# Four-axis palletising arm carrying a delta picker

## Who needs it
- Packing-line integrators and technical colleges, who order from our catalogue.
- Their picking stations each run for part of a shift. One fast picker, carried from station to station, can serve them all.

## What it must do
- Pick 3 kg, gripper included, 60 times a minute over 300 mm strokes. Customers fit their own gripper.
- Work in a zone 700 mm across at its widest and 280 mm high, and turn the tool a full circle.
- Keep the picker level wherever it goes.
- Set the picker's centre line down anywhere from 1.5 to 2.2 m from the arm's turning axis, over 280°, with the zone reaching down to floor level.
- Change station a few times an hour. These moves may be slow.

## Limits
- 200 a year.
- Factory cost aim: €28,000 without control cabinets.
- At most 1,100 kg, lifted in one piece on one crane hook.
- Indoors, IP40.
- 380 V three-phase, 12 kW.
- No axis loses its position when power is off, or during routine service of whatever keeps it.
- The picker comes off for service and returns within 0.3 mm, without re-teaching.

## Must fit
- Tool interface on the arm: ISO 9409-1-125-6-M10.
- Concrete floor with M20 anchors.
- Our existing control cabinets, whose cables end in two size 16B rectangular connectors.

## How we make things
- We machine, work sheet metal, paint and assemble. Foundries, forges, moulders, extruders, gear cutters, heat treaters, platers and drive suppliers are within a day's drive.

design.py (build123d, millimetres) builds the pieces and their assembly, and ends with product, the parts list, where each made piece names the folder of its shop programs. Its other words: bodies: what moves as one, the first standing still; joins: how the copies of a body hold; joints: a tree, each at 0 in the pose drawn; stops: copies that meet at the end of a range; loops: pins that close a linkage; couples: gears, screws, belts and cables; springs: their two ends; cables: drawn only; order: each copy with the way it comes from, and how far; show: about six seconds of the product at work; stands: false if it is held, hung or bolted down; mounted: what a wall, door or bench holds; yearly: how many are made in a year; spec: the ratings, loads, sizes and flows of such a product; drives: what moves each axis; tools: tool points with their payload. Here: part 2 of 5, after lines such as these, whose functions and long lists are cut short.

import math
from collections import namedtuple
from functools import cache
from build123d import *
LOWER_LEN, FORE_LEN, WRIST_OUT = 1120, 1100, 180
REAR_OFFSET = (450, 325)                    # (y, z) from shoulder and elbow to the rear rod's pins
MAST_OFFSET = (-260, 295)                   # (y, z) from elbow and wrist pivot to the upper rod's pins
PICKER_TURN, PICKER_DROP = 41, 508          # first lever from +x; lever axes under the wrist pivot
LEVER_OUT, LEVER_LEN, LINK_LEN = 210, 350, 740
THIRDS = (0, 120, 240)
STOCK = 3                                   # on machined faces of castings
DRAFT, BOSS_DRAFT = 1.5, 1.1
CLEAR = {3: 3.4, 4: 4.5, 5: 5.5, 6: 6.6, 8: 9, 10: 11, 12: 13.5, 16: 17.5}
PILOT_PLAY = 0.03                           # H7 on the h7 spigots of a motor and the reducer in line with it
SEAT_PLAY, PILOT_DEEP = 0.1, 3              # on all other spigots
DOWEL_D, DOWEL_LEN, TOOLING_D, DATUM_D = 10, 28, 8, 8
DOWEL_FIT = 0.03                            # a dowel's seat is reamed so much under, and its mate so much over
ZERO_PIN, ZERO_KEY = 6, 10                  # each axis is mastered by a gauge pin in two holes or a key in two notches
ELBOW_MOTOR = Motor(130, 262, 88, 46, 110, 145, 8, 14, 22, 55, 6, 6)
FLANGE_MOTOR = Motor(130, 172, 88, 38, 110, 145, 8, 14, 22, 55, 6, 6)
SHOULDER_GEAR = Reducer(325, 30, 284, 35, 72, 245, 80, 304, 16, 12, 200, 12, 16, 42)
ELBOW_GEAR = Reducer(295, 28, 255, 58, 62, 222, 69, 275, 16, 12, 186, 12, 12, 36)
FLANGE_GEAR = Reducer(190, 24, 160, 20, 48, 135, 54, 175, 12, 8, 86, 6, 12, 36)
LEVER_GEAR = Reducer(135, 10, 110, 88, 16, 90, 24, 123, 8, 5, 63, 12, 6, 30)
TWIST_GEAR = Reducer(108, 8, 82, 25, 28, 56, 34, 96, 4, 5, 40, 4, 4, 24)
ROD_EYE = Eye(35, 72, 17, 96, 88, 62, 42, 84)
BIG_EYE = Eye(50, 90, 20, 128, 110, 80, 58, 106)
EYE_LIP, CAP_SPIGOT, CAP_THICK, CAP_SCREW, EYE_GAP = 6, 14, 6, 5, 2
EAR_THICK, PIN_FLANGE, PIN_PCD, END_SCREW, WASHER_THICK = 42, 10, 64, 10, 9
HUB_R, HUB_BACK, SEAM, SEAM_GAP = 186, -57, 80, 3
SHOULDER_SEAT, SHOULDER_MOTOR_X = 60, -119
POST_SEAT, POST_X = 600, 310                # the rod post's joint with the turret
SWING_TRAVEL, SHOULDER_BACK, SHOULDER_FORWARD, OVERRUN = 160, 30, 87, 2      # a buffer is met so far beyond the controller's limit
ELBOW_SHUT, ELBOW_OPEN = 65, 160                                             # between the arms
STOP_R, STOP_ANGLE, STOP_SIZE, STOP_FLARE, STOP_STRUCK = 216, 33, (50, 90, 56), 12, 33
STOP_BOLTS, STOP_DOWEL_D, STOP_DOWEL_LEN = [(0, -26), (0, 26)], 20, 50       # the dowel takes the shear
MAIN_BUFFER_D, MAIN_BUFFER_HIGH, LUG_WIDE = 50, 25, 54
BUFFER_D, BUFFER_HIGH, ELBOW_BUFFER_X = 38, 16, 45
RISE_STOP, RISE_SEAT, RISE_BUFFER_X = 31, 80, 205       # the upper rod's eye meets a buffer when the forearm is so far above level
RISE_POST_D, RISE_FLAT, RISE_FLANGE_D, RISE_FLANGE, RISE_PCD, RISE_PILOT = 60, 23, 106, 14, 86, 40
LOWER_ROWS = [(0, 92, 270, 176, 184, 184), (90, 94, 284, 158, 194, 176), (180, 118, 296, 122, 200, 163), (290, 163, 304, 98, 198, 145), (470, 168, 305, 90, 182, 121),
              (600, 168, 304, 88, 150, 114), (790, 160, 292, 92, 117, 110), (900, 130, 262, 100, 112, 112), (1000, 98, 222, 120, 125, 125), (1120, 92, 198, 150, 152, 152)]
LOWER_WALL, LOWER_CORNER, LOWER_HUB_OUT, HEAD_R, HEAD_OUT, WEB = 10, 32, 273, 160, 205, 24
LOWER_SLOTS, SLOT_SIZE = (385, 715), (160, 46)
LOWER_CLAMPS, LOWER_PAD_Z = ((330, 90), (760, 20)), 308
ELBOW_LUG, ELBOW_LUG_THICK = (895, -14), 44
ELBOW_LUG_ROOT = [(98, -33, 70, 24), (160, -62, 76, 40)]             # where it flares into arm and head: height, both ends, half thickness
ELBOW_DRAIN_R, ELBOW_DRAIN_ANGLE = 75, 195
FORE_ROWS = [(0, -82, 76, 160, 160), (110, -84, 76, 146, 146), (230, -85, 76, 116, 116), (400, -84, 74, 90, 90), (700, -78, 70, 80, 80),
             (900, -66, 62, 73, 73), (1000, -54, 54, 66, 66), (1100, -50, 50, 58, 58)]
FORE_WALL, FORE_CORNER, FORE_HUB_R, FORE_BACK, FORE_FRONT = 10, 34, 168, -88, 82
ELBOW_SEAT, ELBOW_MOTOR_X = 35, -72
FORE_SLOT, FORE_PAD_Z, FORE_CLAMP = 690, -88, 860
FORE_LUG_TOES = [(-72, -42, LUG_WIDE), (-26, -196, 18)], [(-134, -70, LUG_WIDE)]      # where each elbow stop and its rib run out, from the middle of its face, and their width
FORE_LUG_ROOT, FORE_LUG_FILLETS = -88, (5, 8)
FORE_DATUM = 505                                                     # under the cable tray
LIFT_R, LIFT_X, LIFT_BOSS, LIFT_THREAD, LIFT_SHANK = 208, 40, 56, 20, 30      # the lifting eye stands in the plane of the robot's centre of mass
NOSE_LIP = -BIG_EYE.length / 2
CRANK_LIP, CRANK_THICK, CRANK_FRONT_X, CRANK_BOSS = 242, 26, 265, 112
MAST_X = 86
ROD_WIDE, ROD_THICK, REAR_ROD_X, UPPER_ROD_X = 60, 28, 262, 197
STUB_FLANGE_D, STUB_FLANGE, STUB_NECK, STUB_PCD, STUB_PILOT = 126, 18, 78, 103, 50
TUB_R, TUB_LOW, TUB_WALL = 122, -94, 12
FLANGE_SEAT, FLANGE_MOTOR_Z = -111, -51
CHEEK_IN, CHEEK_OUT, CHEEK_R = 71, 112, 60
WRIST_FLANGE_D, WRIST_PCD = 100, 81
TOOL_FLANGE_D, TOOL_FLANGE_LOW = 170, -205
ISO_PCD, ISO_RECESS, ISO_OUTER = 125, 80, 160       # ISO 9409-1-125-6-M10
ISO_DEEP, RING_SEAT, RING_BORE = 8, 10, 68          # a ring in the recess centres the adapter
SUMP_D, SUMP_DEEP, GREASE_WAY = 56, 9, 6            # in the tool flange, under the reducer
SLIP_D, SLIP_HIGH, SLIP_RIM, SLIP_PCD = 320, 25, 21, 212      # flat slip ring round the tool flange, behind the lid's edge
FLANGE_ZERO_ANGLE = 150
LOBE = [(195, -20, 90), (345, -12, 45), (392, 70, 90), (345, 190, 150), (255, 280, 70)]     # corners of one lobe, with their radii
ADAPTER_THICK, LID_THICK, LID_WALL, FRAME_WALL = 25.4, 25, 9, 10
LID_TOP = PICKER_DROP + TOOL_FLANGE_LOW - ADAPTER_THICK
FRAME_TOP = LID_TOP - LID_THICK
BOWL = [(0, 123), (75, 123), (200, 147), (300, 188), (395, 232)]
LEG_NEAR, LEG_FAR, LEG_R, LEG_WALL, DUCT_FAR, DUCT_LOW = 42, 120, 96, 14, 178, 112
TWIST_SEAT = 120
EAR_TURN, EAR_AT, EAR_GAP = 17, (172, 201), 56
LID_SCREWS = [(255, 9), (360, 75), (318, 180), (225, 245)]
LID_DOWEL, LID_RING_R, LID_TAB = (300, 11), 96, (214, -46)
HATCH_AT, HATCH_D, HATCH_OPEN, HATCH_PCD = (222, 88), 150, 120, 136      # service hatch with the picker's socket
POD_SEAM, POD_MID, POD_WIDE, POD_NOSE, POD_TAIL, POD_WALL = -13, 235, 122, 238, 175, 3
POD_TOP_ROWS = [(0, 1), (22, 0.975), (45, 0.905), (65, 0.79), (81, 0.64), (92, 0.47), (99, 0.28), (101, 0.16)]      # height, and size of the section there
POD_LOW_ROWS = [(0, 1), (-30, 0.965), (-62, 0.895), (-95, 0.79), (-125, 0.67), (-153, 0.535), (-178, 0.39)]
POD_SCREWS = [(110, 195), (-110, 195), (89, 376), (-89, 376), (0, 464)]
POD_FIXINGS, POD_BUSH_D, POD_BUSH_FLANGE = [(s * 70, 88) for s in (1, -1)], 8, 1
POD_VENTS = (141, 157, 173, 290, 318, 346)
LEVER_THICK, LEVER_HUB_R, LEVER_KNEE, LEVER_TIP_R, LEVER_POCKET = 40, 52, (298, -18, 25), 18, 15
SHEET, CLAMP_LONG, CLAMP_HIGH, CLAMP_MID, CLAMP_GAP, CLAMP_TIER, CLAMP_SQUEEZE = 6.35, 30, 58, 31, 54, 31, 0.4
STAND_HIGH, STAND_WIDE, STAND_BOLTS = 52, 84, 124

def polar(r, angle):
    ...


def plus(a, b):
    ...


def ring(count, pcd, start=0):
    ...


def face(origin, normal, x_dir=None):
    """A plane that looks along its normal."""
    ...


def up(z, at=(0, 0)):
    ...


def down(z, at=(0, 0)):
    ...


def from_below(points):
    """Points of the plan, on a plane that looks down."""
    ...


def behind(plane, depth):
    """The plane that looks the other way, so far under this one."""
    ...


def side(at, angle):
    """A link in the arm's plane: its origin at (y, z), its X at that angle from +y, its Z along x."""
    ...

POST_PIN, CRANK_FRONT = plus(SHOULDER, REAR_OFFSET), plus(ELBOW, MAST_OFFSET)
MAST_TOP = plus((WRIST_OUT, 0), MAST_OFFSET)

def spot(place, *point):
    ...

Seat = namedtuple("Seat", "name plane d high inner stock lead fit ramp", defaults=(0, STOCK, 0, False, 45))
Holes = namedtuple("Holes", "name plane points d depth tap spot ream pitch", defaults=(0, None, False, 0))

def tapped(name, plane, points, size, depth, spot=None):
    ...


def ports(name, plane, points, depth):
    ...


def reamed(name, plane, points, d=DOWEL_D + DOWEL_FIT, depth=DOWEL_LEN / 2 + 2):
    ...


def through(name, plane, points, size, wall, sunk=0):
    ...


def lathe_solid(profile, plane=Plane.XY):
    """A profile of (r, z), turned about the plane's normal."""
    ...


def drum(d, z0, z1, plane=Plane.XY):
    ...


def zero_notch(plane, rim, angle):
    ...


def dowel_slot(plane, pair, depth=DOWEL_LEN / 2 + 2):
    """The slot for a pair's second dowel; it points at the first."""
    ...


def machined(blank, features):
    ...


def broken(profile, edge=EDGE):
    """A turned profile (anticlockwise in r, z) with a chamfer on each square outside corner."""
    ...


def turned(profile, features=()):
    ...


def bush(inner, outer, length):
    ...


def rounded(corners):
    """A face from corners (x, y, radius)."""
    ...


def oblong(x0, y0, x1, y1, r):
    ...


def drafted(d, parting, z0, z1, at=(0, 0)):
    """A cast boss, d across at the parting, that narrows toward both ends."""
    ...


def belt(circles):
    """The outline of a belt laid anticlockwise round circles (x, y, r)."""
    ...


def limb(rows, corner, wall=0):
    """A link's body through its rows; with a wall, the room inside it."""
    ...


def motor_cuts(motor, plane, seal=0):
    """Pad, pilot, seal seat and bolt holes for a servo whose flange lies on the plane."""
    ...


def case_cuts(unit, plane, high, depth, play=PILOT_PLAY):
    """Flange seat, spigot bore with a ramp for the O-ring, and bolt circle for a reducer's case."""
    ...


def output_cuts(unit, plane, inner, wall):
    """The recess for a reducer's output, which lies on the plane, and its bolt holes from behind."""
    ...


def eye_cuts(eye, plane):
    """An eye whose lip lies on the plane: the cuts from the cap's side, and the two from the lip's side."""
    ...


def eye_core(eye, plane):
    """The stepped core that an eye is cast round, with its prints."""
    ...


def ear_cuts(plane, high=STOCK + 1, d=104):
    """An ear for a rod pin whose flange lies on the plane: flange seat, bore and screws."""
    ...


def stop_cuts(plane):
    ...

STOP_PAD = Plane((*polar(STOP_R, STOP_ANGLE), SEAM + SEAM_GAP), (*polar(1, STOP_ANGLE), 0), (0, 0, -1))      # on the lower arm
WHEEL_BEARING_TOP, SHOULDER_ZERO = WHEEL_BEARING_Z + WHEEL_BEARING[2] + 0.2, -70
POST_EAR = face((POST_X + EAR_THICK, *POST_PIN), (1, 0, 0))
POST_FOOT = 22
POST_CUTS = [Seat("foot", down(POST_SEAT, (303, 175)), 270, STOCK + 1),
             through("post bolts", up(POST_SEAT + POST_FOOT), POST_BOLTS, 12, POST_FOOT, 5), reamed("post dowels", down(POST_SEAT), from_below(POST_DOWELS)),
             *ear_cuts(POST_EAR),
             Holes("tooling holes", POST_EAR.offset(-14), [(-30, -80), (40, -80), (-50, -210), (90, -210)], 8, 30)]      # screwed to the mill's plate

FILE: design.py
@cache
def rod_post_casting():
    with BuildPart() as post:
        with BuildSketch(Plane.YZ.offset(POST_X)):
            add(Face(belt([(64, POST_SEAT + 14, 10), (286, POST_SEAT + 14, 10), (270, POST_SEAT + 90, 20), (*POST_PIN, 52)])))
        extrude(amount=EAR_THICK - 14)
        add(drum(98, -EAR_THICK + 2, STOCK, POST_EAR))
        with BuildSketch(up(POST_SEAT - STOCK)):
            add(rounded([(252, 52, 10), (352, 52, 10), (352, 298, 10), (252, 298, 10)]))
        extrude(amount=POST_FOOT + STOCK + 2)
    return post.part


def make_rod_post():
    return machined(rod_post_casting(), POST_CUTS)


# ================================================================ lower arm
SHOULDER_FACE, ELBOW_FACE = SHOULDER_SEAT + SHOULDER_GEAR.face, ELBOW_SEAT + ELBOW_GEAR.face
STUB_PAD = up(ELBOW_FACE + WEB + 6, (LOWER_LEN, 0))
ELBOW_BUFFER_PADS = [Plane((ELBOW_LUG[0], ELBOW_LUG[1] + s * ELBOW_LUG_THICK / 2, ELBOW_BUFFER_X), (1, 0, 0), (0, s, 0)) for s in (1, -1)]
SHOULDER_DISH, ELBOW_DRAIN = up(SHOULDER_FACE + WEB + 2), plus((LOWER_LEN, 0), polar(ELBOW_DRAIN_R, ELBOW_DRAIN_ANGLE))
# Each hub is machined about a datum hole on its axis, which is tapped and plugged afterwards
LOWER_DATUMS = [reamed("datum hole", plane, [(0, 0)], DATUM_D, WEB + 8) for plane in (SHOULDER_DISH, STUB_PAD.offset(STOCK))]
STAND_PADS = [Plane((*at, LOWER_PAD_Z), (1, 0, 0), (0, 0, 1)) for at in LOWER_CLAMPS]
LOWER_CUTS = [
    Seat("seam face", down(SEAM + SEAM_GAP), 2 * HUB_R + 6, STOCK + 1, 2 * HUB_R - 36),
    Seat("stop pad", STOP_PAD, 126, STOCK + 1),
    *[f._replace(name="shoulder " + f.name) for f in output_cuts(SHOULDER_GEAR, down(SHOULDER_FACE), 150, WEB)],
    *stop_cuts(STOP_PAD),
    zero_notch(down(SEAM + SEAM_GAP), HUB_R, -SHOULDER_ZERO), zero_notch(down(FORE_FRONT + SEAM_GAP, (LOWER_LEN, 0)), HEAD_R, 0),
    *[f._replace(name="elbow " + f.name) for f in output_cuts(ELBOW_GEAR, down(ELBOW_FACE, (LOWER_LEN, 0)), 146, WEB)],
    Seat("stub pad", STUB_PAD, STUB_FLANGE_D + 8, STOCK + 1),
    Seat("stub pilot", STUB_PAD.offset(-7), STUB_PILOT + 0.04, 7, 0, 7, 0.8, True),
    tapped("stub screws", STUB_PAD, ring(6, STUB_PCD), 10, 30),
    *[Seat("stand pad", Plane(pad.location * Pos(x, 0)), 42, STOCK + 1) for pad in STAND_PADS for x in (-STAND_BOLTS / 2, STAND_BOLTS / 2)],
    *[tapped("stand screws", pad, [(-STAND_BOLTS / 2, 0), (STAND_BOLTS / 2, 0)], 8, 22) for pad in STAND_PADS],
    ports("grease ports", SHOULDER_DISH, ring(3, 100, 60), 26), ports("drain port", up(ELBOW_FACE + WEB + 2), [ELBOW_DRAIN], 26),
    *[ports("datum ports", plane, [(0, 0)], 26) for plane in (SHOULDER_DISH, STUB_PAD.offset(-7))],
    Holes("tooling holes", up(306), [(440, 0), (660, 0)], 8, 22),      # screwed to the mill's plate
    *[tapped("buffer studs", pad, [(0, 0)], 10, ELBOW_LUG_THICK / 2 + 2) for pad in ELBOW_BUFFER_PADS]]


@cache
def lower_arm_casting():
    head = up(0, (LOWER_LEN, 0))
    with BuildPart() as room:
        add(limb(LOWER_ROWS, LOWER_CORNER, LOWER_WALL))
        add([drum(2 * HUB_R - 6, 0, 400), drum(2 * HEAD_R - 34, 0, 400, head)], mode=Mode.SUBTRACT)
    with BuildPart() as hubs:
        add([drum(2 * HUB_R, SEAM + SEAM_GAP - STOCK, LOWER_HUB_OUT), drum(2 * HEAD_R, FORE_FRONT + SEAM_GAP, HEAD_OUT, head)])
        fillet(hubs.edges().filter_by(GeomType.CIRCLE).filter_by_position(Axis.Z, 200, 300), 8)
    with BuildPart() as arm:
        add(limb(LOWER_ROWS, LOWER_CORNER))
        add(hubs.part)
        fillet(arm.edges(Select.NEW), 12)
        # the stop block's pad, which runs out into the arm's flank
        add(Solid.make_loft([oblong(-38, -half, out, half, 8).outer_wire().moved(STOP_PAD.offset(z).location) for z, out, half in ((STOCK, 28, 53), (-40, 28, 53), (-115, -8, 40))], True))
        # the lug for the elbow's buffers
        sections = [(z, -LUG_WIDE / 2 - 3, LUG_WIDE / 2 + 3, ELBOW_LUG_THICK / 2) for z in (ELBOW_BUFFER_X - LUG_WIDE / 2, FORE_FRONT + 6)] + ELBOW_LUG_ROOT
        add(Solid.make_loft([oblong(x0, -half, x1, half, 5).outer_wire().moved(Pos(*ELBOW_LUG, z)) for z, x0, x1, half in sections], True))
        for pad in STAND_PADS:
            with BuildSketch(pad.offset(STOCK)):
                with Locations((-STAND_BOLTS / 2, 0), (STAND_BOLTS / 2, 0)):
                    Circle(17)
            extrude(amount=-42)
        add(room.part, mode=Mode.SUBTRACT)
        with BuildSketch(up(120)):
            with Locations(*[(s, 0) for s in LOWER_SLOTS]):
                SlotOverall(*SLOT_SIZE)
        extrude(amount=90, mode=Mode.SUBTRACT)
        # each hub: a skirt over the reducer, the web that the output is screwed to, and an open dish
        for plane, unit, z, skirt, relief, dish in ((Plane.XY, SHOULDER_GEAR, SHOULDER_FACE, HUB_R - 16, 76, HUB_R - 20), (head, ELBOW_GEAR, ELBOW_FACE, 136, 74, 122)):
            land = z - PILOT_DEEP
            add(lathe_solid([(0, 60), (skirt + 1, 60), (skirt, land - 4), (skirt - 4, land), (relief, land), (relief - 4, z + 4), (0, z + 4)], plane), mode=Mode.SUBTRACT)
            add(lathe_solid([(0, z + WEB + 2), (dish - 8, z + WEB + 2), (dish, z + WEB + 10), (dish + 4, 330), (0, 330)], plane), mode=Mode.SUBTRACT)
        add(drum(24, FORE_FRONT, ELBOW_FACE + 6, up(0, ELBOW_DRAIN)), mode=Mode.SUBTRACT)
        add(drum(STUB_FLANGE_D + 4, -8, STOCK, STUB_PAD))
    return arm.part


def make_lower_arm():
    return machined(lower_arm_casting(), LOWER_CUTS)


STOP_CUTS = [through("stop screws", up(STOP_SIZE[2]), STOP_BOLTS, 16, STOP_SIZE[2]), reamed("stop dowel", up(STOP_SIZE[2]), [(0, 0)], STOP_DOWEL_D + DOWEL_FIT, STOP_SIZE[2] + 1)]
STOP_OUTLINE = rounded([(x * STOP_SIZE[0] / 2, y * (STOP_SIZE[1] + x * STOP_SIZE[0] * math.tan(math.radians(STOP_FLARE))) / 2, 2) for x, y in ((-1, -1), (1, -1), (1, 1), (-1, 1))])


def make_stop_block():
    with BuildPart() as block:
        extrude(STOP_OUTLINE, STOP_SIZE[2])
    return machined(block.part, STOP_CUTS)


# ================================================================ forearm
NOSE = up(NOSE_LIP, (FORE_LEN, 0))
ELBOW_MOTOR_PAD = down(ELBOW_MOTOR_X)
TRAY_BOLTS = [(235, 0), (430, 0)]
FORE_CLAMP_PAD = down(FORE_PAD_Z + 12, (FORE_CLAMP, 0))
CLAMP_BOLTS = [(0, -CLAMP_GAP / 2), (0, CLAMP_GAP / 2)]
RISE_EYE = side((0, 0), 180 - RISE_STOP).inverse() * side(MAST_OFFSET, math.degrees(math.atan2(MAST_OFFSET[1], MAST_OFFSET[0])) - 90)
RISE_PAD = Plane(RISE_EYE * Pos(-ROD_EYE.outer / 2 - 1 - BUFFER_HIGH - RISE_FLAT, 0, RISE_SEAT))
# The faces that land flat on the elbow's buffers, folded and stretched; their X points away from the elbow's axis
FORE_LUGS = [Plane(Rot(0, 0, 180 + between) * Pos(-LOWER_LEN, 0, 0) * behind(pad, -MAIN_BUFFER_HIGH).location * Rot(0, 0, 180))
             for pad, between in zip(ELBOW_BUFFER_PADS, (ELBOW_SHUT - OVERRUN, ELBOW_OPEN + OVERRUN))]
# With the brakes on, the forearm level and the lower arm 6 degrees forward, the whole robot hangs level from this boss.
LIFT_PAD = face((0, -LIFT_R, LIFT_X), (0, -1, 0))
FORE_CUTS = [
    Seat("eyebolt seat", LIFT_PAD, LIFT_BOSS + 6, STOCK + 1), tapped("eyebolt thread", LIFT_PAD, [(0, 0)], LIFT_THREAD, LIFT_SHANK + 4),
    reamed("datum hole", down(FORE_PAD_Z + 4), [(FORE_DATUM, 0)], DATUM_D, FORE_WALL + 5),
    Seat("post pad", RISE_PAD, RISE_FLANGE_D + 8, STOCK + 1), Seat("post pilot", RISE_PAD.offset(-7), RISE_PILOT + 0.04, 7, 0, 7, 0.8, True),
    tapped("post screws", RISE_PAD, ring(4, RISE_PCD, 45), 10, 28), zero_notch(up(FORE_FRONT), HEAD_R, -90),
    *case_cuts(ELBOW_GEAR, up(ELBOW_SEAT), FORE_FRONT - ELBOW_SEAT + 1, 26),
    *eye_cuts(BIG_EYE, NOSE),
    *motor_cuts(ELBOW_MOTOR, ELBOW_MOTOR_PAD, 52),
    *[Seat("tray pad", down(FORE_PAD_Z, at), 44, STOCK + 1) for at in TRAY_BOLTS],
    tapped("tray screws", down(FORE_PAD_Z), TRAY_BOLTS, 8, 21),
    Seat("clamp pad", FORE_CLAMP_PAD, 90, STOCK + 1),
    tapped("clamp screws", FORE_CLAMP_PAD, CLAMP_BOLTS, 6, 16),
    ports("grease ports", down(ELBOW_MOTOR_X + 8), [(0, 92), (0, -92), (-92, 0)], 22),
    *[Holes("tooling holes", plane, [(570, 0), (930, 0)], 8, 34) for plane in (down(-84), up(76))]]      # screwed to the mill's plate


def buttress(lug, toes):
    with BuildPart() as stop:
        for x, z, wide in toes:
            with BuildSketch(Plane(lug.location * Plane.XZ.location)):
                add(rounded([(FORE_LUG_ROOT, 0, 0), (33, 0, 6), (33, -30, 8), (x, z, 0), (x - 16, z + 12, 0)]))
            extrude(amount=wide / 2, both=True)
    return stop.part


@cache
def forearm_casting():
    unit, lugs = ELBOW_GEAR, list(map(buttress, FORE_LUGS, FORE_LUG_TOES))
    with BuildPart() as room:
        add(limb(FORE_ROWS, FORE_CORNER, FORE_WALL))
        add(lugs, mode=Mode.SUBTRACT)
        add([drum(2 * FORE_HUB_R - 14, -200, 200), drum(BIG_EYE.outer - 6, -100, 200, NOSE)], mode=Mode.SUBTRACT)
    with BuildPart() as hub:
        add(drum(2 * FORE_HUB_R, FORE_BACK, FORE_FRONT, Plane.XY.rotated((0, 0, 180))))
        fillet(hub.edges().sort_by(Axis.Z)[0], 16)
    with BuildPart() as arm:
        add(limb(FORE_ROWS, FORE_CORNER))
        add(hub.part)
        fillet(arm.edges(Select.NEW), 12)
        for lug, radius in zip(lugs, FORE_LUG_FILLETS):
            add(lug)
            fillet(arm.edges(Select.NEW), radius)
        add(drum(LIFT_BOSS, FORE_HUB_R - 8 - LIFT_R, STOCK, LIFT_PAD))
        fillet(arm.edges(Select.NEW), 8)
        add(drum(BIG_EYE.outer, -STOCK, BIG_EYE.length + STOCK, NOSE))
        add([drum(36, -14, STOCK, down(FORE_PAD_Z, at)) for at in TRAY_BOLTS])
        with BuildSketch(FORE_CLAMP_PAD.offset(STOCK)):
            RectangleRounded(34, 76, 10)
        extrude(amount=-26)
        add(room.part, mode=Mode.SUBTRACT)
        add(drum(RISE_FLANGE_D + 2, -24, STOCK, RISE_PAD))
        with BuildSketch(up(-100)):
            with Locations((FORE_SLOT, 0)):
                SlotOverall(SLOT_SIZE[0] + 20, SLOT_SIZE[1] + 6)
        extrude(amount=200, mode=Mode.SUBTRACT)
        seat, bore, floor = ELBOW_SEAT + STOCK, unit.body_d / 2 - STOCK, ELBOW_MOTOR_X + 8
        add(lathe_solid([(0, FORE_BACK - 5), (144, FORE_BACK - 5), (141, floor - 8), (133, floor), (0, floor)]), mode=Mode.SUBTRACT)
        with BuildSketch(ELBOW_MOTOR_PAD.offset(STOCK)):
            RectangleRounded(ELBOW_MOTOR.frame + 4, ELBOW_MOTOR.frame + 4, 12)
        extrude(amount=-14)
        add(lathe_solid([(0, -100), (20, -100), (20, floor + 18), (bore + 13, floor + 18), (bore + 23, floor + 28), (bore + 23, -14), (bore + 13, -4), (bore, -4), (bore, seat),
                         (unit.flange_d / 2 + 4, seat), (unit.flange_d / 2 + 6, FORE_FRONT + 1), (0, FORE_FRONT + 1)]), mode=Mode.SUBTRACT)
        add(eye_core(BIG_EYE, NOSE), mode=Mode.SUBTRACT)
    return arm.part


def make_forearm():
    return machined(forearm_casting(), FORE_CUTS)


RISE_BUFFER_PAD = face((RISE_FLAT, 0, RISE_BUFFER_X - RISE_SEAT), (1, 0, 0))
RISE_FLAT_START, RISE_POST_LEN = (RISE_BUFFER_X - RISE_SEAT + s * 23 for s in (-1, 1))
RISE_PROFILE = broken([(0, -6), (RISE_PILOT / 2, -6), (RISE_PILOT / 2, 0), (RISE_FLANGE_D / 2, 0), (RISE_FLANGE_D / 2, RISE_FLANGE), (RISE_POST_D / 2 + 3, RISE_FLANGE),
                       (RISE_POST_D / 2, RISE_FLANGE + 5), (RISE_POST_D / 2, RISE_POST_LEN), (0, RISE_POST_LEN)])
RISE_CUTS = [through("post screws", up(RISE_FLANGE), ring(4, RISE_PCD, 45), 10, RISE_FLANGE), tapped("buffer stud", RISE_BUFFER_PAD, [(0, 0)], 8, 16)]


def make_rise_stop():                                # keeps the forearm off the picker and the upper rod out of its dead point
    with BuildPart() as post:
        add(turned(RISE_PROFILE))
        with Locations((RISE_FLAT, 0, RISE_FLAT_START)):
            Box(RISE_POST_D, RISE_POST_D, RISE_POST_D, align=(Align.MIN, Align.CENTER, Align.MIN), mode=Mode.SUBTRACT)
    return machined(post.part, RISE_CUTS)


# ================================================================ levelling linkage
CRANK_EYE = up(CRANK_LIP)
CRANK_EARS = [up(POST_X + EAR_THICK, REAR_OFFSET), up(CRANK_FRONT_X + EAR_THICK, MAST_OFFSET)]
CRANK_BACK = POST_X + 6
CRANK_MID = CRANK_BACK + CRANK_THICK / 2
TAIL = (545, 345)
OUTRIGGER_PAD = Plane((*TAIL, CRANK_BACK + CRANK_THICK), (*polar(1, 12), 0), (0, 0, 1))
OUTRIGGER_BOLTS = [(-13, 0), (13, 0)]
CRANK_CUTS = [*eye_cuts(BIG_EYE, CRANK_EYE), *ear_cuts(CRANK_EARS[0], d=116), *ear_cuts(CRANK_EARS[1], 37, 90),
              Seat("outrigger pad", OUTRIGGER_PAD, 76, STOCK + 1), tapped("outrigger screws", OUTRIGGER_PAD, OUTRIGGER_BOLTS, 8, 29),
              Holes("tooling holes", up(CRANK_BACK + CRANK_THICK), [(-150, 170), (40, 312), (230, 165)], 8, CRANK_THICK + 1)]      # screwed to the mill's plate


@cache
def bell_crank_casting():
    """Without its cores."""
    with BuildSketch() as web:
        add(Face(belt([(*at, 44) for at in ((0, 0), REAR_OFFSET, MAST_OFFSET)])))
        add(Face(belt([(*REAR_OFFSET, 40), (*TAIL, 36)])))
    window, front = rounded([(-2, 50, 45), (310, 276, 18), (-172, 256, 24)]), CRANK_FRONT_X + EAR_THICK
    with BuildPart() as crank:
        for sense in (1, -1):
            extrude(web.face().moved(Pos(0, 0, CRANK_MID)), CRANK_THICK / 2, dir=(0, 0, sense), taper=DRAFT)
        for sense in (1, -1):
            extrude(window.moved(Pos(0, 0, CRANK_MID)), CRANK_THICK / 2, dir=(0, 0, sense), taper=-DRAFT, mode=Mode.SUBTRACT)
        add(drafted(66, CRANK_MID, CRANK_MID - 1, OUTRIGGER_PAD.origin.Z + STOCK, TAIL))
        add(drafted(BIG_EYE.outer + 2, CRANK_MID, CRANK_LIP - STOCK, CRANK_LIP + BIG_EYE.length + STOCK))
        add(drafted(CRANK_BOSS - 11, CRANK_MID, POST_X, POST_X + EAR_THICK + STOCK, REAR_OFFSET))
        add(drafted(CRANK_BOSS + 7, CRANK_MID, CRANK_FRONT_X, front + 36, MAST_OFFSET))
    return crank.part


def bell_crank_cores():
    floor = CRANK_EARS[1].offset(STOCK)
    return [eye_core(BIG_EYE, CRANK_EYE), lathe_solid([(0, 0), (41, 0), (41, 33), (36, 90), (0, 90)], floor)]


def make_bell_crank():
    return machined(bell_crank_casting() - bell_crank_cores(), CRANK_CUTS)


REAR_EYES = [down(POST_X - EYE_GAP, (s, 0)) for s in (0, LOWER_LEN)]
UPPER_EYES = [down(CRANK_FRONT_X - EYE_GAP), up(MAST_X + EAR_THICK + EYE_GAP, (FORE_LEN, 0))]


def rod_cuts(eyes, middle):
    length = eyes[1].origin.X
    return [*eye_cuts(ROD_EYE, eyes[0]), *eye_cuts(ROD_EYE, eyes[1]),
            Holes("tooling holes", up(middle + ROD_THICK / 2), [(s, 0) for s in (90, 200, length - 200, length - 90)], 8, ROD_THICK + 1)]      # screwed to the mill's plate


REAR_ROD_CUTS, UPPER_ROD_CUTS = rod_cuts(REAR_EYES, REAR_ROD_X), rod_cuts(UPPER_EYES, UPPER_ROD_X)


def rod_casting(eyes, middle):
    """Without the eyes' cores."""
    wide, high = ROD_WIDE / 2, ROD_THICK / 2
    with BuildPart() as rod:
        with BuildSketch(Plane.YZ.shift_origin((0, 0, middle))):
            add(rounded([(wide, 0, 0), (wide - 0.5, high, 8), (0.5 - wide, high, 8), (-wide, 0, 0), (0.5 - wide, -high, 8), (wide - 0.5, -high, 8)]))
        extrude(amount=eyes[1].origin.X)
        add([drafted(ROD_EYE.outer + 2, middle, *sorted(eye.offset(z).origin.Z for z in (-STOCK, ROD_EYE.length + STOCK)), (eye.origin.X, 0)) for eye in eyes])
        fillet(rod.edges(Select.NEW), 6)
    return rod.part


def make_rear_rod():
    return machined(rod_casting(REAR_EYES, REAR_ROD_X) - [eye_core(ROD_EYE, eye) for eye in REAR_EYES], REAR_ROD_CUTS)


def make_upper_rod():
    return machined(rod_casting(UPPER_EYES, UPPER_ROD_X) - [eye_core(ROD_EYE, eye) for eye in UPPER_EYES], UPPER_ROD_CUTS)


# Pins, spacers and caps stand in their eye's coordinates
def stack_end(eye):
    return eye.length - CAP_SPIGOT


def spacer_length(eye):
    return stack_end(eye) - EYE_LIP - 2 * eye.width


def journal(eye, end):
    """It is turned to h6, a push fit in the bearings' inner rings."""
    return [(eye.collar / 2, EYE_LIP), (eye.shaft / 2, EYE_LIP), (eye.shaft / 2, end), (0, end)]


def end_thread(z):
    return tapped("end screw", up(z), [(0, 0)], END_SCREW, 24)


PIN_SEAT, PIN_END = -EAR_THICK - EYE_GAP, stack_end(ROD_EYE) - 0.5

PIN_PROFILE = broken([(0, PIN_SEAT - PIN_FLANGE - 7), (23, PIN_SEAT - PIN_FLANGE - 7), (23, PIN_SEAT - PIN_FLANGE), (41, PIN_SEAT - PIN_FLANGE), (41, PIN_SEAT),
                      (ROD_EYE.collar / 2, PIN_SEAT), *journal(ROD_EYE, PIN_END)])
PIN_CUTS = [end_thread(PIN_END), through("pin screws", down(PIN_SEAT - PIN_FLANGE), ring(4, PIN_PCD, 45), 6, PIN_FLANGE)]
STUB_SEAT, STUB_END = STUB_PAD.origin.Z - CRANK_LIP, stack_end(BIG_EYE) - 0.5
STUB_PROFILE = broken([(0, STUB_SEAT - 6), (STUB_PILOT / 2, STUB_SEAT - 6), (STUB_PILOT / 2, STUB_SEAT), (STUB_FLANGE_D / 2, STUB_SEAT), (STUB_FLANGE_D / 2, STUB_SEAT + STUB_FLANGE),
                       (STUB_NECK / 2, STUB_SEAT + STUB_FLANGE), (STUB_NECK / 2, -14), (BIG_EYE.collar / 2, -4), *journal(BIG_EYE, STUB_END)])
STUB_CUTS = [end_thread(STUB_END), through("stub screws", up(STUB_SEAT + STUB_FLANGE), ring(6, STUB_PCD), 10, STUB_FLANGE)]
SHAFT_SEAT, SHAFT_END = -CHEEK_OUT - NOSE_LIP, CHEEK_OUT - NOSE_LIP - 0.5
SHAFT_PROFILE = broken([(0, SHAFT_SEAT - PIN_FLANGE), (WRIST_FLANGE_D / 2, SHAFT_SEAT - PIN_FLANGE), (WRIST_FLANGE_D / 2, SHAFT_SEAT), (BIG_EYE.collar / 2, SHAFT_SEAT),
                        *journal(BIG_EYE, SHAFT_END)])
SHAFT_CUTS = [end_thread(SHAFT_END), through("shaft screws", down(SHAFT_SEAT - PIN_FLANGE), ring(4, WRIST_PCD, 45), 8, PIN_FLANGE)]


def cap_profile(eye, hole=0):
    """A cap whose spigot clamps the outer rings: closed over the end screw, or with a hole for the shaft."""
    low, top, spigot, room = stack_end(eye), eye.length + CAP_THICK, eye.bore / 2 - 0.04, eye.lip_d / 2 + 1
    middle = [(hole / 2, top), (hole / 2, eye.length), (room, eye.length)] if hole else [(room - 4, top), (room - 4, top + 5), (0, top + 5), (0, top + 1), (room - 8, top + 1), (room, eye.length - 4)]
    return broken([(room, low), (spigot, low), (spigot, eye.length), (eye.outer / 2 - 1, eye.length), (eye.outer / 2 - 1, top), *middle])


def cap_cuts(eye):
    return [through("cap screws", up(eye.length + CAP_THICK), ring(4, eye.cap_pcd, 45), CAP_SCREW, CAP_THICK)]


def inner_spacer(eye):
    """Its collar rests in the outer spacer, and holds it in line for the pin."""
    bore, hub, collar, length = eye.shaft / 2 + 0.1, eye.collar / 2 + 0.5, eye.lip_d / 2 + 0.45, spacer_length(eye)
    a, b = length / 2 - 6, length / 2 + 6
    return broken([(bore, 1), (bore + 1, 0), (hub, 0), (hub, a), (collar, a), (collar, b), (hub, b), (hub, length), (bore + 1, length), (bore, length - 1)])


def outer_spacer(eye):
    return bush(eye.lip_d + 1.5, eye.bore - 0.2, spacer_length(eye))


def end_washer(eye):
    """It clamps the inner rings, and stays clear of the pin's end."""
    return bush(CLEAR[END_SCREW], eye.collar + 3, WASHER_THICK)


ROD_CAP_PROFILE, CRANK_CAP_PROFILE, NOSE_CAP_PROFILE = cap_profile(ROD_EYE), cap_profile(BIG_EYE), cap_profile(BIG_EYE, BIG_EYE.collar + 1)
WRIST_SLEEVE_PROFILE = bush(BIG_EYE.shaft + 0.05, BIG_EYE.collar - 0.06, SHAFT_END + 1.5 - stack_end(BIG_EYE))


def make_rod_pin():
    return turned(PIN_PROFILE, PIN_CUTS)


def make_crank_stub():
    return turned(STUB_PROFILE, STUB_CUTS)


def make_wrist_shaft():
    return turned(SHAFT_PROFILE, SHAFT_CUTS)


def make_wrist_sleeve():
    return turned(WRIST_SLEEVE_PROFILE)


def make_rod_cap():
    return turned(ROD_CAP_PROFILE, cap_cuts(ROD_EYE))


def make_crank_cap():
    return turned(CRANK_CAP_PROFILE, cap_cuts(BIG_EYE))


def make_nose_cap():
    return turned(NOSE_CAP_PROFILE, cap_cuts(BIG_EYE))


def make_small_inner_spacer():
    return turned(inner_spacer(ROD_EYE))


def make_small_outer_spacer():
    return turned(outer_spacer(ROD_EYE))


def make_large_inner_spacer():
    return turned(inner_spacer(BIG_EYE))


def make_large_outer_spacer():
    return turned(outer_spacer(BIG_EYE))


def make_small_washer():
    return turned(end_washer(ROD_EYE))


def make_large_washer():
    return turned(end_washer(BIG_EYE))


# ================================================================ wrist
MAST_EAR = face((MAST_X, *MAST_TOP), (-1, 0, 0))
CHEEKS = [face((s * CHEEK_OUT, WRIST_OUT, 0), (s, 0, 0)) for s in (-1, 1)]
FLANGE_MOTOR_PAD = up(FLANGE_MOTOR_Z)
HANGER_PAD = face((-TUB_R - 12, 10, -46), (-1, 0, 0))
HANGER_BOLTS, FLANGE_ZERO = [(-16, 0), (16, 0)], polar(SLIP_PCD / 2, FLANGE_ZERO_ANGLE)
WRIST_PORTS = [Plane((*polar(r, a), -80), (0, 0, 1), (*polar(1, a), 0)) for r, a in ((TUB_R, -88), (MAST_X + EAR_THICK, 0))]      # grease in, air out
BRACKET_CUTS = [
    *case_cuts(FLANGE_GEAR, down(FLANGE_SEAT), STOCK + 1, 20),
    *motor_cuts(FLANGE_MOTOR, FLANGE_MOTOR_PAD, 52),
    *ear_cuts(MAST_EAR, d=92),
    *[Seat("cheek face", cheek, WRIST_FLANGE_D + 6, metal + 1, BIG_EYE.collar - 8, metal) for cheek, metal in zip(CHEEKS, (STOCK, MAST_X + EAR_THICK - CHEEK_OUT))],
    *[Seat("cheek bore", cheek.offset(CHEEK_IN - CHEEK_OUT - 1), BIG_EYE.collar + 0.04, CHEEK_OUT - CHEEK_IN + 1, BIG_EYE.collar - 8, 0, 0.8, True) for cheek in CHEEKS],
    tapped("shaft screws", CHEEKS[0], ring(4, WRIST_PCD, 45), 8, 18),
    Seat("hanger pad", HANGER_PAD, 70, STOCK + 1), tapped("hanger screws", HANGER_PAD, HANGER_BOLTS, 8, 17),
    *[ports("grease ports", port, [(0, 0)], 12) for port in WRIST_PORTS], *[Holes("grease way", port, [(0, 0)], GREASE_WAY, 58) for port in WRIST_PORTS],
    Holes("drain holes", up(FLANGE_MOTOR_Z - 7), [(-102, 40), (-102, -30), (-60, 89), (60, 89)], 6, 38),
    reamed("zero hole", down(TUB_LOW), from_below([FLANGE_ZERO]), ZERO_PIN, 38),
    Holes("tooling holes", face((MAST_X, 0, 0), (-1, 0, 0)), [(-62, -100), (95, -125), (-30, -240)], 8, EAR_THICK + 1)]      # screwed to the mill's plate


@cache
def wrist_bracket_casting():
    unit, outer = FLANGE_GEAR, MAST_X + EAR_THICK
    with BuildPart() as bracket:
        # tub round the motor, its wall sweeping up into the mast
        with BuildSketch(up(TUB_LOW)):
            add(rounded([(-TUB_R, -TUB_R, 112), (outer, -TUB_R, 124), (outer, 100, 6), (-TUB_R, 100, 30)]))
        extrude(amount=190)
        with BuildSketch(Plane.XZ.offset(-110)):
            with BuildLine():
                sweep_up = Spline((-TUB_R - 5, -22), (-40, -8), (35, 22), (MAST_X + 2, 84))
                Polyline(sweep_up @ 1, (outer + 5, 84), (outer + 5, 120), (-TUB_R - 5, 120), sweep_up @ 0)
            make_face()
        extrude(amount=240, mode=Mode.SUBTRACT)
        with BuildSketch(Plane.YZ.offset(MAST_X)):
            add(Face(belt([(-62, TUB_LOW + 9, 8), (95, TUB_LOW + 31, 30), (150, 20, 30), (*MAST_TOP, 52)])))
            add(rounded([(-62, 204, 12), (-2, 216, 14), (112, 62, 10), (-34, 62, 14)]), mode=Mode.SUBTRACT)
        extrude(amount=EAR_THICK)
        for cheek, plane in zip(CHEEKS, (Plane.YZ.offset(-CHEEK_OUT + 4), Plane.YZ.offset(CHEEK_IN))):
            with BuildSketch(plane):
                add(Face(belt([(80, TUB_LOW + 22, 20), (WRIST_OUT, 0, CHEEK_R), (80, -30, 20)])))
            extrude(amount=CHEEK_OUT - CHEEK_IN - 4)
            add(drum(WRIST_FLANGE_D + 2, -10, STOCK, cheek))
        add(drum(88, -2, STOCK, MAST_EAR))
        add(drum(unit.flange_d + 14, FLANGE_SEAT - STOCK + 4, TUB_LOW + 1))
        add(drum(unit.flange_d + 2, FLANGE_SEAT - STOCK, TUB_LOW))
        with BuildSketch(HANGER_PAD.offset(STOCK)):
            RectangleRounded(58, 28, 8)
        extrude(amount=-24)
        with BuildSketch(FLANGE_MOTOR_PAD.offset(-7)):
            add(rounded([(TUB_WALL - TUB_R, TUB_WALL - TUB_R, 100), (MAST_X, TUB_WALL - TUB_R, 84), (MAST_X, 76, 8), (CHEEK_IN - 1, 76, 0), (CHEEK_IN - 1, 130, 0),
                         (1 - CHEEK_IN, 130, 0), (1 - CHEEK_IN, 76, 0), (TUB_WALL - TUB_R, 76, 16)]))
        extrude(amount=160, mode=Mode.SUBTRACT)
        with BuildSketch(FLANGE_MOTOR_PAD.offset(STOCK)):
            RectangleRounded(FLANGE_MOTOR.frame + 4, FLANGE_MOTOR.frame + 4, 12)
        extrude(amount=-12)
        bore, floor = unit.body_d / 2 - STOCK, FLANGE_SEAT + unit.back + 2
        add(lathe_solid([(0, -130), (bore, -130), (bore, floor), (bore - 8, floor + 10), (20, floor + 10), (20, 0), (0, 0)]), mode=Mode.SUBTRACT)
        add([drum(BIG_EYE.collar - 8, -50, 20, cheek) for cheek in CHEEKS], mode=Mode.SUBTRACT)
    return bracket.part


def make_wrist_bracket():
    return machined(wrist_bracket_casting(), BRACKET_CUTS)


FLANGE_FACE = FLANGE_SEAT - FLANGE_GEAR.face
TOOL_FLANGE_PROFILE = broken([(0, TOOL_FLANGE_LOW + ISO_DEEP), (ISO_RECESS / 2, TOOL_FLANGE_LOW + ISO_DEEP), (ISO_RECESS / 2, TOOL_FLANGE_LOW), (ISO_OUTER / 2, TOOL_FLANGE_LOW),
                              (ISO_OUTER / 2, FLANGE_FACE - 14), (TOOL_FLANGE_D / 2, FLANGE_FACE - 14), (TOOL_FLANGE_D / 2, FLANGE_FACE + PILOT_DEEP),
                              ((FLANGE_GEAR.out_d + PILOT_PLAY) / 2, FLANGE_FACE + PILOT_DEEP), ((FLANGE_GEAR.out_d + PILOT_PLAY) / 2, FLANGE_FACE),
                              (SUMP_D / 2, FLANGE_FACE), (SUMP_D / 2, FLANGE_FACE - SUMP_DEEP - 1), (0, FLANGE_FACE - SUMP_DEEP - 1)])
DOWEL_AT = polar(ISO_PCD / 2, 0)
TOOL_FLANGE_CUTS = [through("output bolts", down(FLANGE_FACE - 18), ring(FLANGE_GEAR.out_count, FLANGE_GEAR.out_pcd), FLANGE_GEAR.out_bolt, 18, 23),
                    tapped("tool bolts", down(TOOL_FLANGE_LOW), ring(6, ISO_PCD, 30), 10, 20),
                    reamed("dowel hole", down(TOOL_FLANGE_LOW), [DOWEL_AT], DOWEL_D - DOWEL_FIT)]
FLANGE_DRAIN = face((0, TOOL_FLANGE_D / 2, FLANGE_FACE - SUMP_DEEP + GREASE_WAY / 2), (0, 1, 0))
FLANGE_DRAIN_CUTS = [Holes("grease way", FLANGE_DRAIN, [(0, 0)], GREASE_WAY, (TOOL_FLANGE_D - SUMP_D) / 2 + 2), ports("drain port", FLANGE_DRAIN, [(0, 0)], 10)]


def make_tool_flange():
    return turned(TOOL_FLANGE_PROFILE, TOOL_FLANGE_CUTS + FLANGE_DRAIN_CUTS)


RING_PROFILE = bush(RING_BORE, ISO_RECESS - PILOT_PLAY, RING_SEAT + ISO_DEEP - 0.5)


def make_centring_ring():
    return turned(RING_PROFILE)


# ================================================================ picker: frame
def thrice(points, turn=0):
    return [tuple(spot(Rot(0, 0, a + turn), x, y, 0))[:2] + tuple(rest) for a in THIRDS for x, y, *rest in points]


def lobes(inset=0):
    """The three-lobed outline of lid and frame."""
    outline = rounded(thrice(LOBE))
    return Face(outline.outer_wire().offset_2d(-inset)) if inset else outline


def on_legs(plane):
    return [Plane(Rot(0, 0, a) * plane.location) for a in THIRDS]


EAR_BOLTS = thrice([(EAR_AT[0] + s * EAR_GAP / 2, EAR_AT[1]) for s in (1, -1)], EAR_TURN)
EAR_DOWELS, LID_DOWELS = thrice([EAR_AT], EAR_TURN)[:2], thrice([LID_DOWEL])[:2]
ISO_TURN = Rot(0, 0, -PICKER_TURN)
ADAPTER_BOLTS = [tuple(spot(ISO_TURN, x, y, 0))[:2] for x, y in ring(6, ISO_PCD, 30)]
ADAPTER_DOWEL, ADAPTER_ZERO = (tuple(spot(ISO_TURN, *p, 0))[:2] for p in (DOWEL_AT, FLANGE_ZERO))
SLIP_BOLTS = ring(3, SLIP_PCD, FLANGE_ZERO_ANGLE - 60 - PICKER_TURN)
ADAPTER_CUTS = [through("slip ring screws", down(8), from_below(SLIP_BOLTS), 6, ADAPTER_THICK - 8, 8),
                through("tool bolts", down(0), from_below(ADAPTER_BOLTS), 10, ADAPTER_THICK), tapped("ear bolts", down(0), from_below(EAR_BOLTS), 12, ADAPTER_THICK + 4),
                Seat("ring seat", up(ADAPTER_THICK - RING_SEAT), ISO_RECESS, RING_SEAT, RING_BORE, 0, 0.8, True),
                reamed("dowel holes", up(ADAPTER_THICK), [ADAPTER_DOWEL, EAR_DOWELS[0]], depth=ADAPTER_THICK + 3), dowel_slot(up(ADAPTER_THICK), EAR_DOWELS, ADAPTER_THICK + 0.5),
                reamed("zero hole", up(ADAPTER_THICK), [ADAPTER_ZERO], ZERO_PIN, 12)]


def adapter_outline():
    x, y = EAR_AT
    return rounded(thrice([(115, 20, 60), (x + 56, y - 30, 16), (x + 56, y + 20, 16), (x - 54, y + 20, 16)], EAR_TURN))


def make_adapter_plate():
    with BuildPart() as plate:
        with BuildSketch():
            add(adapter_outline())
            Circle(RING_BORE / 2, mode=Mode.SUBTRACT)
        extrude(amount=ADAPTER_THICK)
    return machined(plate.part, ADAPTER_CUTS)


LID_PADS = on_legs(Plane(Rot(0, 0, EAR_TURN) * Pos(EAR_AT[0], EAR_AT[1] - 14, LID_TOP)))
HATCH = Plane(Pos(*HATCH_AT, LID_TOP - 4) * Rot(0, 0, 90))
HATCH_SCREWS = ring(4, HATCH_PCD, 45)
LID_EARTH = down(LID_TOP - 2 - LID_WALL, (315, 72))
LID_CUTS = [*[Seat("adapter pad", pad, 120, STOCK + 1) for pad in LID_PADS], Seat("adapter ring", up(LID_TOP), 2 * LID_RING_R + 8, STOCK + 1, ISO_PCD + 28),
            through("ear bolts", down(FRAME_TOP), from_below(EAR_BOLTS), 12, LID_THICK), reamed("ear dowels", up(LID_TOP), EAR_DOWELS, DOWEL_D - DOWEL_FIT),
            through("lid screws", up(LID_TOP - 9), thrice(LID_SCREWS), 6, LID_THICK - 9, 9),
            reamed("lid dowels", down(FRAME_TOP), from_below(LID_DOWELS[:1])), dowel_slot(down(FRAME_TOP), from_below(LID_DOWELS)),
            Seat("hatch seat", HATCH, HATCH_D + 4, 3, 0, 2), Seat("hatch opening", HATCH.offset(1 - LID_WALL), HATCH_OPEN, LID_WALL, 0, LID_WALL),
            tapped("hatch screws", HATCH, HATCH_SCREWS, 4, LID_WALL), tapped("earth screw", LID_EARTH, [(0, 0)], 6, LID_WALL + 3),
            Holes("tooling holes", up(LID_TOP - 2), thrice([(150, 15), (310, 120), (215, 195)]), TOOLING_D, LID_WALL + 1)]      # plugged


def lid_core():
    """The hollow under the lid, with its print."""
    with BuildPart() as core:
        extrude(lobes(40).moved(Pos(0, 0, FRAME_TOP - STOCK)), LID_THICK + STOCK - 2 - LID_WALL, dir=(0, 0, 1), taper=2 * DRAFT)
        extrude(lobes(40).moved(Pos(0, 0, FRAME_TOP - STOCK)), 30, dir=(0, 0, -1), taper=2 * DRAFT)
    return core.part


@cache
def picker_lid_casting():
    """Without the core."""
    with BuildPart() as lid:
        extrude(lobes().moved(Pos(0, 0, FRAME_TOP - STOCK)), LID_THICK + STOCK - 2, dir=(0, 0, 1))
        draft(lid.faces().filter_by(lambda f: abs(f.normal_at().Z) < 0.1), up(FRAME_TOP), DRAFT)
        fillet(lid.edges().group_by(Axis.Z)[-1], 5)
        for pad in LID_PADS:
            with BuildSketch(pad.offset(-LID_THICK - STOCK)):
                RectangleRounded(101, 61, 14)
            extrude(amount=LID_THICK + 2 * STOCK, taper=DRAFT)
        for turn in THIRDS:                          # a low tab in each waist of the rim
            with BuildSketch(Plane(Rot(0, 0, turn) * Pos(*LID_TAB, FRAME_TOP - STOCK))):
                RectangleRounded(60, 40, 6, rotation=42)
            extrude(amount=STOCK + 10, taper=DRAFT)
        add(lathe_solid([(0, LID_TOP - 3), (LID_RING_R + 1, LID_TOP - 3), (LID_RING_R, LID_TOP + STOCK), (0, LID_TOP + STOCK)]))      # the adapter closes the middle on this ring
        add(lathe_solid([(0, FRAME_TOP), (ISO_PCD / 2 + 14, FRAME_TOP), (ISO_PCD / 2 + 16, LID_TOP + STOCK), (0, LID_TOP + STOCK)]), mode=Mode.SUBTRACT)
    return lid.part


def make_picker_lid():
    with BuildPart() as lid:
        add(picker_lid_casting())
        add(lid_core(), mode=Mode.SUBTRACT)
        split(bisect_by=up(FRAME_TOP), keep=Keep.TOP)
    return machined(lid.part, LID_CUTS)


LEG_FACE = face((LEVER_OUT, LEG_NEAR, 0), (0, -1, 0))
LEG_BACK = Plane((LEVER_OUT, LEG_FAR, 0), (-1, 0, 0), (0, 1, 0))
POD_WINDOW, LEVER_ZERO = (62, 8), (82, 0)
LEG_CUTS = [Seat("reducer seat", LEG_FACE, LEVER_GEAR.flange_d + 9, STOCK + 1, LEVER_GEAR.body_d - 2 * STOCK),
            Seat("reducer bore", LEG_FACE.offset(-LEG_WALL - 4), LEVER_GEAR.body_d + SEAT_PLAY, LEG_WALL + 4, LEVER_GEAR.body_d - 2 * STOCK, 0, 0.8, True),
            tapped("case bolts", LEG_FACE, ring(LEVER_GEAR.count, LEVER_GEAR.pcd), LEVER_GEAR.bolt, 18),
            tapped("pod fixings", LEG_BACK, POD_FIXINGS, 5, 14), reamed("zero hole", LEG_FACE.offset(-2), [LEVER_ZERO], ZERO_PIN, 10),
            Holes("tooling holes", LEG_FACE.offset(-2), [(-103, 30), (83, 30), (-52, -68), (52, -68)], 8, LEG_FAR - LEG_NEAR)]      # screwed to the mill's plate
FRAME_CUTS = [*[f._replace(plane=plane) for f in LEG_CUTS for plane in on_legs(f.plane)],
              Seat("twist seat", down(TWIST_SEAT), TWIST_GEAR.flange_d + 8, STOCK + 1, TWIST_GEAR.body_d - 2 * STOCK),
              Seat("twist bore", down(TWIST_SEAT + 17), TWIST_GEAR.body_d + SEAT_PLAY, 17, TWIST_GEAR.body_d - 2 * STOCK, 0, 0.8, True),
              tapped("twist bolts", down(TWIST_SEAT), ring(TWIST_GEAR.count, TWIST_GEAR.pcd), TWIST_GEAR.bolt, 18),
              tapped("lid screws", up(FRAME_TOP), thrice(LID_SCREWS), 6, 16), reamed("lid dowels", up(FRAME_TOP), LID_DOWELS, DOWEL_D - DOWEL_FIT),
              Holes("bowl holes", down(BOWL[0][1]), ring(6, 136), TOOLING_D, FRAME_WALL + 3)]      # for the mill's plate, then plugged


def leg_outline(wall=0, top=FRAME_TOP - 12):
    r = LEG_R - wall
    return Face(Wire([Edge.make_three_point_arc(polar(r, 205), (0, -r), (r, 0)), *Wire.make_polygon([(r, 0), (r, top), (-r - 62, top), (-r - 62, top - 95), polar(r, 205)], close=False).edges()]))


@cache
def picker_frame_casting():
    def bowl(inset, lift, top):
        with BuildPart() as shell:
            with BuildSketch(Plane.XZ):
                with BuildLine():
                    floor = Spline(*[(r, z + lift) for r, z in BOWL[1:]])
                    Polyline(floor @ 1, (BOWL[-1][0], top), (0, top), (0, BOWL[0][1] + lift), floor @ 0)
                make_face()
            revolve(axis=Axis.Z)
            extrude(lobes(inset), 300, dir=(0, 0, 1), mode=Mode.INTERSECT)
        return shell.part

    with BuildPart() as leg:
        extrude(leg_outline().moved(LEG_FACE.offset(-2).location), LEG_FAR - LEG_NEAR - 2, dir=(0, 1, 0))
        fillet(leg.edges().filter_by(lambda e: e.center().Z < FRAME_TOP - 20 and e.center().Y < LEG_NEAR + 3), 7)
        with BuildSketch(up(DUCT_LOW)):
            add(rounded([(LEVER_OUT - LEG_R + 2, LEG_FAR - 20, 0), (LEVER_OUT + LEG_R - 2, LEG_FAR - 20, 0), (LEVER_OUT + LEG_R - 2, DUCT_FAR - 24, 10), (LEVER_OUT + LEG_R - 26, DUCT_FAR, 10),
                         (LEVER_OUT - LEG_R + 2, DUCT_FAR, 10)]))
        extrude(amount=FRAME_TOP - 14 - DUCT_LOW)
        add(drum(LEVER_GEAR.flange_d + 5, -4, STOCK, LEG_FACE))
    with BuildPart() as hollow:
        extrude(leg_outline(FRAME_WALL + 12, FRAME_TOP - 26).moved(LEG_FACE.offset(-LEG_WALL - 2).location), LEG_FAR - LEG_NEAR - 2 * LEG_WALL, dir=(0, 1, 0))
        with BuildSketch(up(60)):
            with Locations((LEVER_OUT, (LEG_NEAR + LEG_FAR) / 2 + 2)):
                RectangleRounded(2 * (LEG_R - FRAME_WALL), LEG_FAR - LEG_NEAR - 2 * LEG_WALL + 2, 6)
        extrude(amount=FRAME_TOP - 85)
        with BuildSketch(up(DUCT_LOW + FRAME_WALL)):
            with Locations((LEVER_OUT - 4, LEG_FAR + 10)):
                RectangleRounded(2 * (LEG_R - FRAME_WALL) - 18, 2 * (DUCT_FAR - LEG_FAR - 10 - FRAME_WALL), 16)
        extrude(amount=FRAME_TOP - 27 - DUCT_LOW - FRAME_WALL)
        add([drum(LEVER_GEAR.body_d - 2 * STOCK, -30, 10, LEG_FACE), drum(LEVER_GEAR.body_d + 4, -30, 10, LEG_BACK)])
        with BuildSketch(LEG_BACK):                  # cable window into the pod
            with Locations(POD_WINDOW):
                SlotOverall(44, 26, rotation=90)
        extrude(amount=-30)
    with BuildPart() as frame:
        add(bowl(15, 0, FRAME_TOP - 10))
        extrude(lobes(8).moved(Pos(0, 0, FRAME_TOP - 22)), 22 + STOCK, dir=(0, 0, 1))
        add([leg.part.moved(Rot(0, 0, a)) for a in THIRDS])
        fillet(frame.edges(Select.NEW), 4)
        add(bowl(15 + FRAME_WALL, FRAME_WALL + 1, FRAME_TOP + 20) & drum(900, 0, FRAME_TOP - 22), mode=Mode.SUBTRACT)
        extrude(lobes(40).moved(Pos(0, 0, FRAME_TOP - 24)), 30, dir=(0, 0, 1), mode=Mode.SUBTRACT)
        add([hollow.part.moved(Rot(0, 0, a)) for a in THIRDS], mode=Mode.SUBTRACT)
        add(drum(TWIST_GEAR.flange_d + 4, TWIST_SEAT - STOCK, TWIST_SEAT + 16))
        add(drum(TWIST_GEAR.body_d - 2 * STOCK, 100, 160), mode=Mode.SUBTRACT)
    return frame.part


def make_picker_frame():
    with BuildPart() as frame:
        add(picker_frame_casting())
        split(bisect_by=up(FRAME_TOP), keep=Keep.BOTTOM)
    return machined(frame.part, FRAME_CUTS)


# ================================================================ picker: pods; own origin under the lever's axis on the seam
POD = Pos(LEVER_OUT, 0, POD_SEAM)
POD_BACK = Plane((0, LEG_FAR, 0), (-1, 0, 0), (0, 1, 0))


def pod_body(rows, wall=0):
    """An egg through level sections; with a wall, the room inside, which runs a little past the seam."""
    way_up, sections = math.copysign(1, rows[-1][0]), []
    for k, (z, size) in enumerate(rows):
        a, b = rows[max(k - 1, 0)], rows[min(k + 1, len(rows) - 1)]
        lean = math.atan2((a[1] - b[1]) * POD_WIDE * 1.4, abs(b[0] - a[0]))
        thin, drop = wall * math.cos(lean), wall * (1 if k == len(rows) - 1 else math.sin(lean) if k else 0.3)
        points = [((POD_WIDE * size - thin) * x, POD_MID + ((POD_NOSE if y > 0 else POD_TAIL) * size - thin) * y, z - way_up * drop) for x, y in ring(16, 2, 270)]
        sections.append(Wire([Edge.make_spline(points, periodic=True, parameters=list(range(17)))]))
    return Solid.make_loft(sections)


def ahead(y, lean=0):
    """All that lies beyond y; with a lean, the boundary falls forward below the seam."""
    return Solid.make_box(400, 500, 500, Plane((-200, 0, -250))).moved(Pos(0, y, 0) * Rot(lean, 0, 0))


def cone(d, z0, z1, at):
    """A boss or pin, d across at z0, that narrows toward z1."""
    small = d / 2 - abs(z1 - z0) * math.tan(math.radians(1))
    return lathe_solid([(0, z0), (d / 2, z0), (small, z1), (0, z1)], up(0, at))


POD_TAB_HIGH, POD_TAB_DRAFT = 112, 0.6
POD_TOP_CUTS = [Holes("pod fixings", POD_BACK.offset(POD_WALL), [(x, z - POD_SEAM) for x, z in POD_FIXINGS], POD_BUSH_D + 0.2, POD_WALL + 1)]


@cache
def pod_top_room():
    with BuildPart() as room:
        add(pod_body(POD_TOP_ROWS, POD_WALL))
        add([cone(10.2, 120, -2, at) for at in POD_SCREWS], mode=Mode.SUBTRACT)
        add([cone(2.6, -3, 16, at) for at in POD_SCREWS])
    return room.part


@cache
def pod_top_outside():
    with BuildPart() as tab:
        with BuildSketch(POD_BACK):
            add(rounded([(-LEG_R + 2, 0, 0), (LEG_R - 2, 0, 0), (LEG_R - 12, POD_TAB_HIGH, 14), (12 - LEG_R, POD_TAB_HIGH, 14)]))
        extrude(amount=2 * POD_WALL)
        add(ahead(0, POD_TAB_DRAFT).moved(Pos(0, LEG_FAR + POD_WALL, POD_FIXINGS[0][1] - POD_SEAM - 4)), mode=Mode.SUBTRACT)
    with BuildPart() as dome:
        add(pod_body(POD_TOP_ROWS))
        add(ahead(LEG_FAR), mode=Mode.INTERSECT)
        add(tab.part)
    return dome.part


def make_pod_top():
    with BuildPart() as shell:
        add(pod_top_outside())
        add(pod_top_room(), mode=Mode.SUBTRACT)
    return machined(shell.part, POD_TOP_CUTS)


def pod_flutes(wall=0):
    return [cone(14 + 2 * wall, -130, wall - 7, at) for at in POD_SCREWS]


def pod_vents():
    return [Solid.make_loft([rounded([(s * x0, y - w, 0), (s * 140, y - w, 0), (s * 140, y + w, 0), (s * x0, y + w, 0)]).outer_wire().moved(Pos(0, 0, z))
                             for z, x0, w in ((-140, 76, 3.6), (-28, 78, 2))], True) for y in POD_VENTS for s in (1, -1)]


@cache
def pod_bottom_room():
    with BuildPart() as room:
        add(pod_body(POD_LOW_ROWS, POD_WALL))
        add(ahead(LEG_FAR + POD_WALL + 1, DRAFT), mode=Mode.INTERSECT)
        add(pod_flutes(POD_WALL), mode=Mode.SUBTRACT)
        add([cone(10, -6, 2, at) for at in POD_SCREWS], mode=Mode.SUBTRACT)
        with BuildSketch(POD_BACK):
            add(rounded([(-66, 2, 0), (-58, -52, 30), (58, -52, 30), (66, 2, 0)]))
        extrude(amount=8, both=True)
    return room.part


def make_pod_bottom():
    with BuildPart() as shell:
        add(pod_body(POD_LOW_ROWS))
        add(ahead(LEG_FAR + 1, DRAFT), mode=Mode.INTERSECT)
        add(pod_bottom_room(), mode=Mode.SUBTRACT)
        add(pod_flutes() + pod_vents(), mode=Mode.SUBTRACT)
        add([cone(3.6, -8, 1, at) for at in POD_SCREWS], mode=Mode.SUBTRACT)
    return shell.part


# ================================================================ picker: levers, links, platform and tool
LEVER_FACE = LEG_NEAR - LEVER_GEAR.face
LEVER_CUTS = [Seat("output recess", up(LEVER_FACE), LEVER_GEAR.out_d + SEAT_PLAY, LEVER_THICK / 2 - LEVER_FACE, 0, LEVER_THICK / 2 - LEVER_FACE, 0.5, True),
              Seat("screw recess", down(5 - LEVER_THICK / 2), 80, 5, 0, 5, 0.5),
              Seat("centre bore", up(-LEVER_THICK / 2 - 1), 40, LEVER_THICK / 2 + LEVER_FACE + 1, 0, LEVER_THICK / 2 + LEVER_FACE + 1),
              through("output bolts", down(5 - LEVER_THICK / 2), ring(LEVER_GEAR.out_count, LEVER_GEAR.out_pcd), LEVER_GEAR.out_bolt, LEVER_THICK - 5),
              tapped("ball studs", up(LEVER_THICK / 2), [(LEVER_LEN, 0)], 8, LEVER_THICK + 3),
              reamed("zero hole", down(-LEVER_THICK / 2), [LEVER_ZERO], ZERO_PIN, 12),
              Holes("knee hole", up(LEVER_THICK / 2), [(LEVER_KNEE[0] - 14, LEVER_KNEE[1] + 2)], 8, LEVER_THICK + 1)]


def lever_outline():
    with BuildSketch() as outline:
        add(Face(belt([(0, 0, LEVER_HUB_R), LEVER_KNEE])))
        add(Face(belt([(*LEVER_KNEE[:2], LEVER_KNEE[2] - 0.5), (LEVER_LEN, 0, LEVER_TIP_R)])))
        fillet(outline.vertices().sort_by_distance((LEVER_KNEE[0] + 4, LEVER_KNEE[1] + LEVER_KNEE[2]))[0], 30)
    return outline.face()


def lever_pocket():
    return Face(belt([(98, -6, 35), (245, -15, 22)]))


def make_lever():
    with BuildPart() as lever:
        extrude(lever_outline(), LEVER_THICK / 2, both=True)
        extrude(lever_pocket().moved(Pos(0, 0, LEVER_THICK / 2)), 2 * LEVER_POCKET, dir=(0, 0, -1), mode=Mode.SUBTRACT)
    return machined(lever.part, LEVER_CUTS)
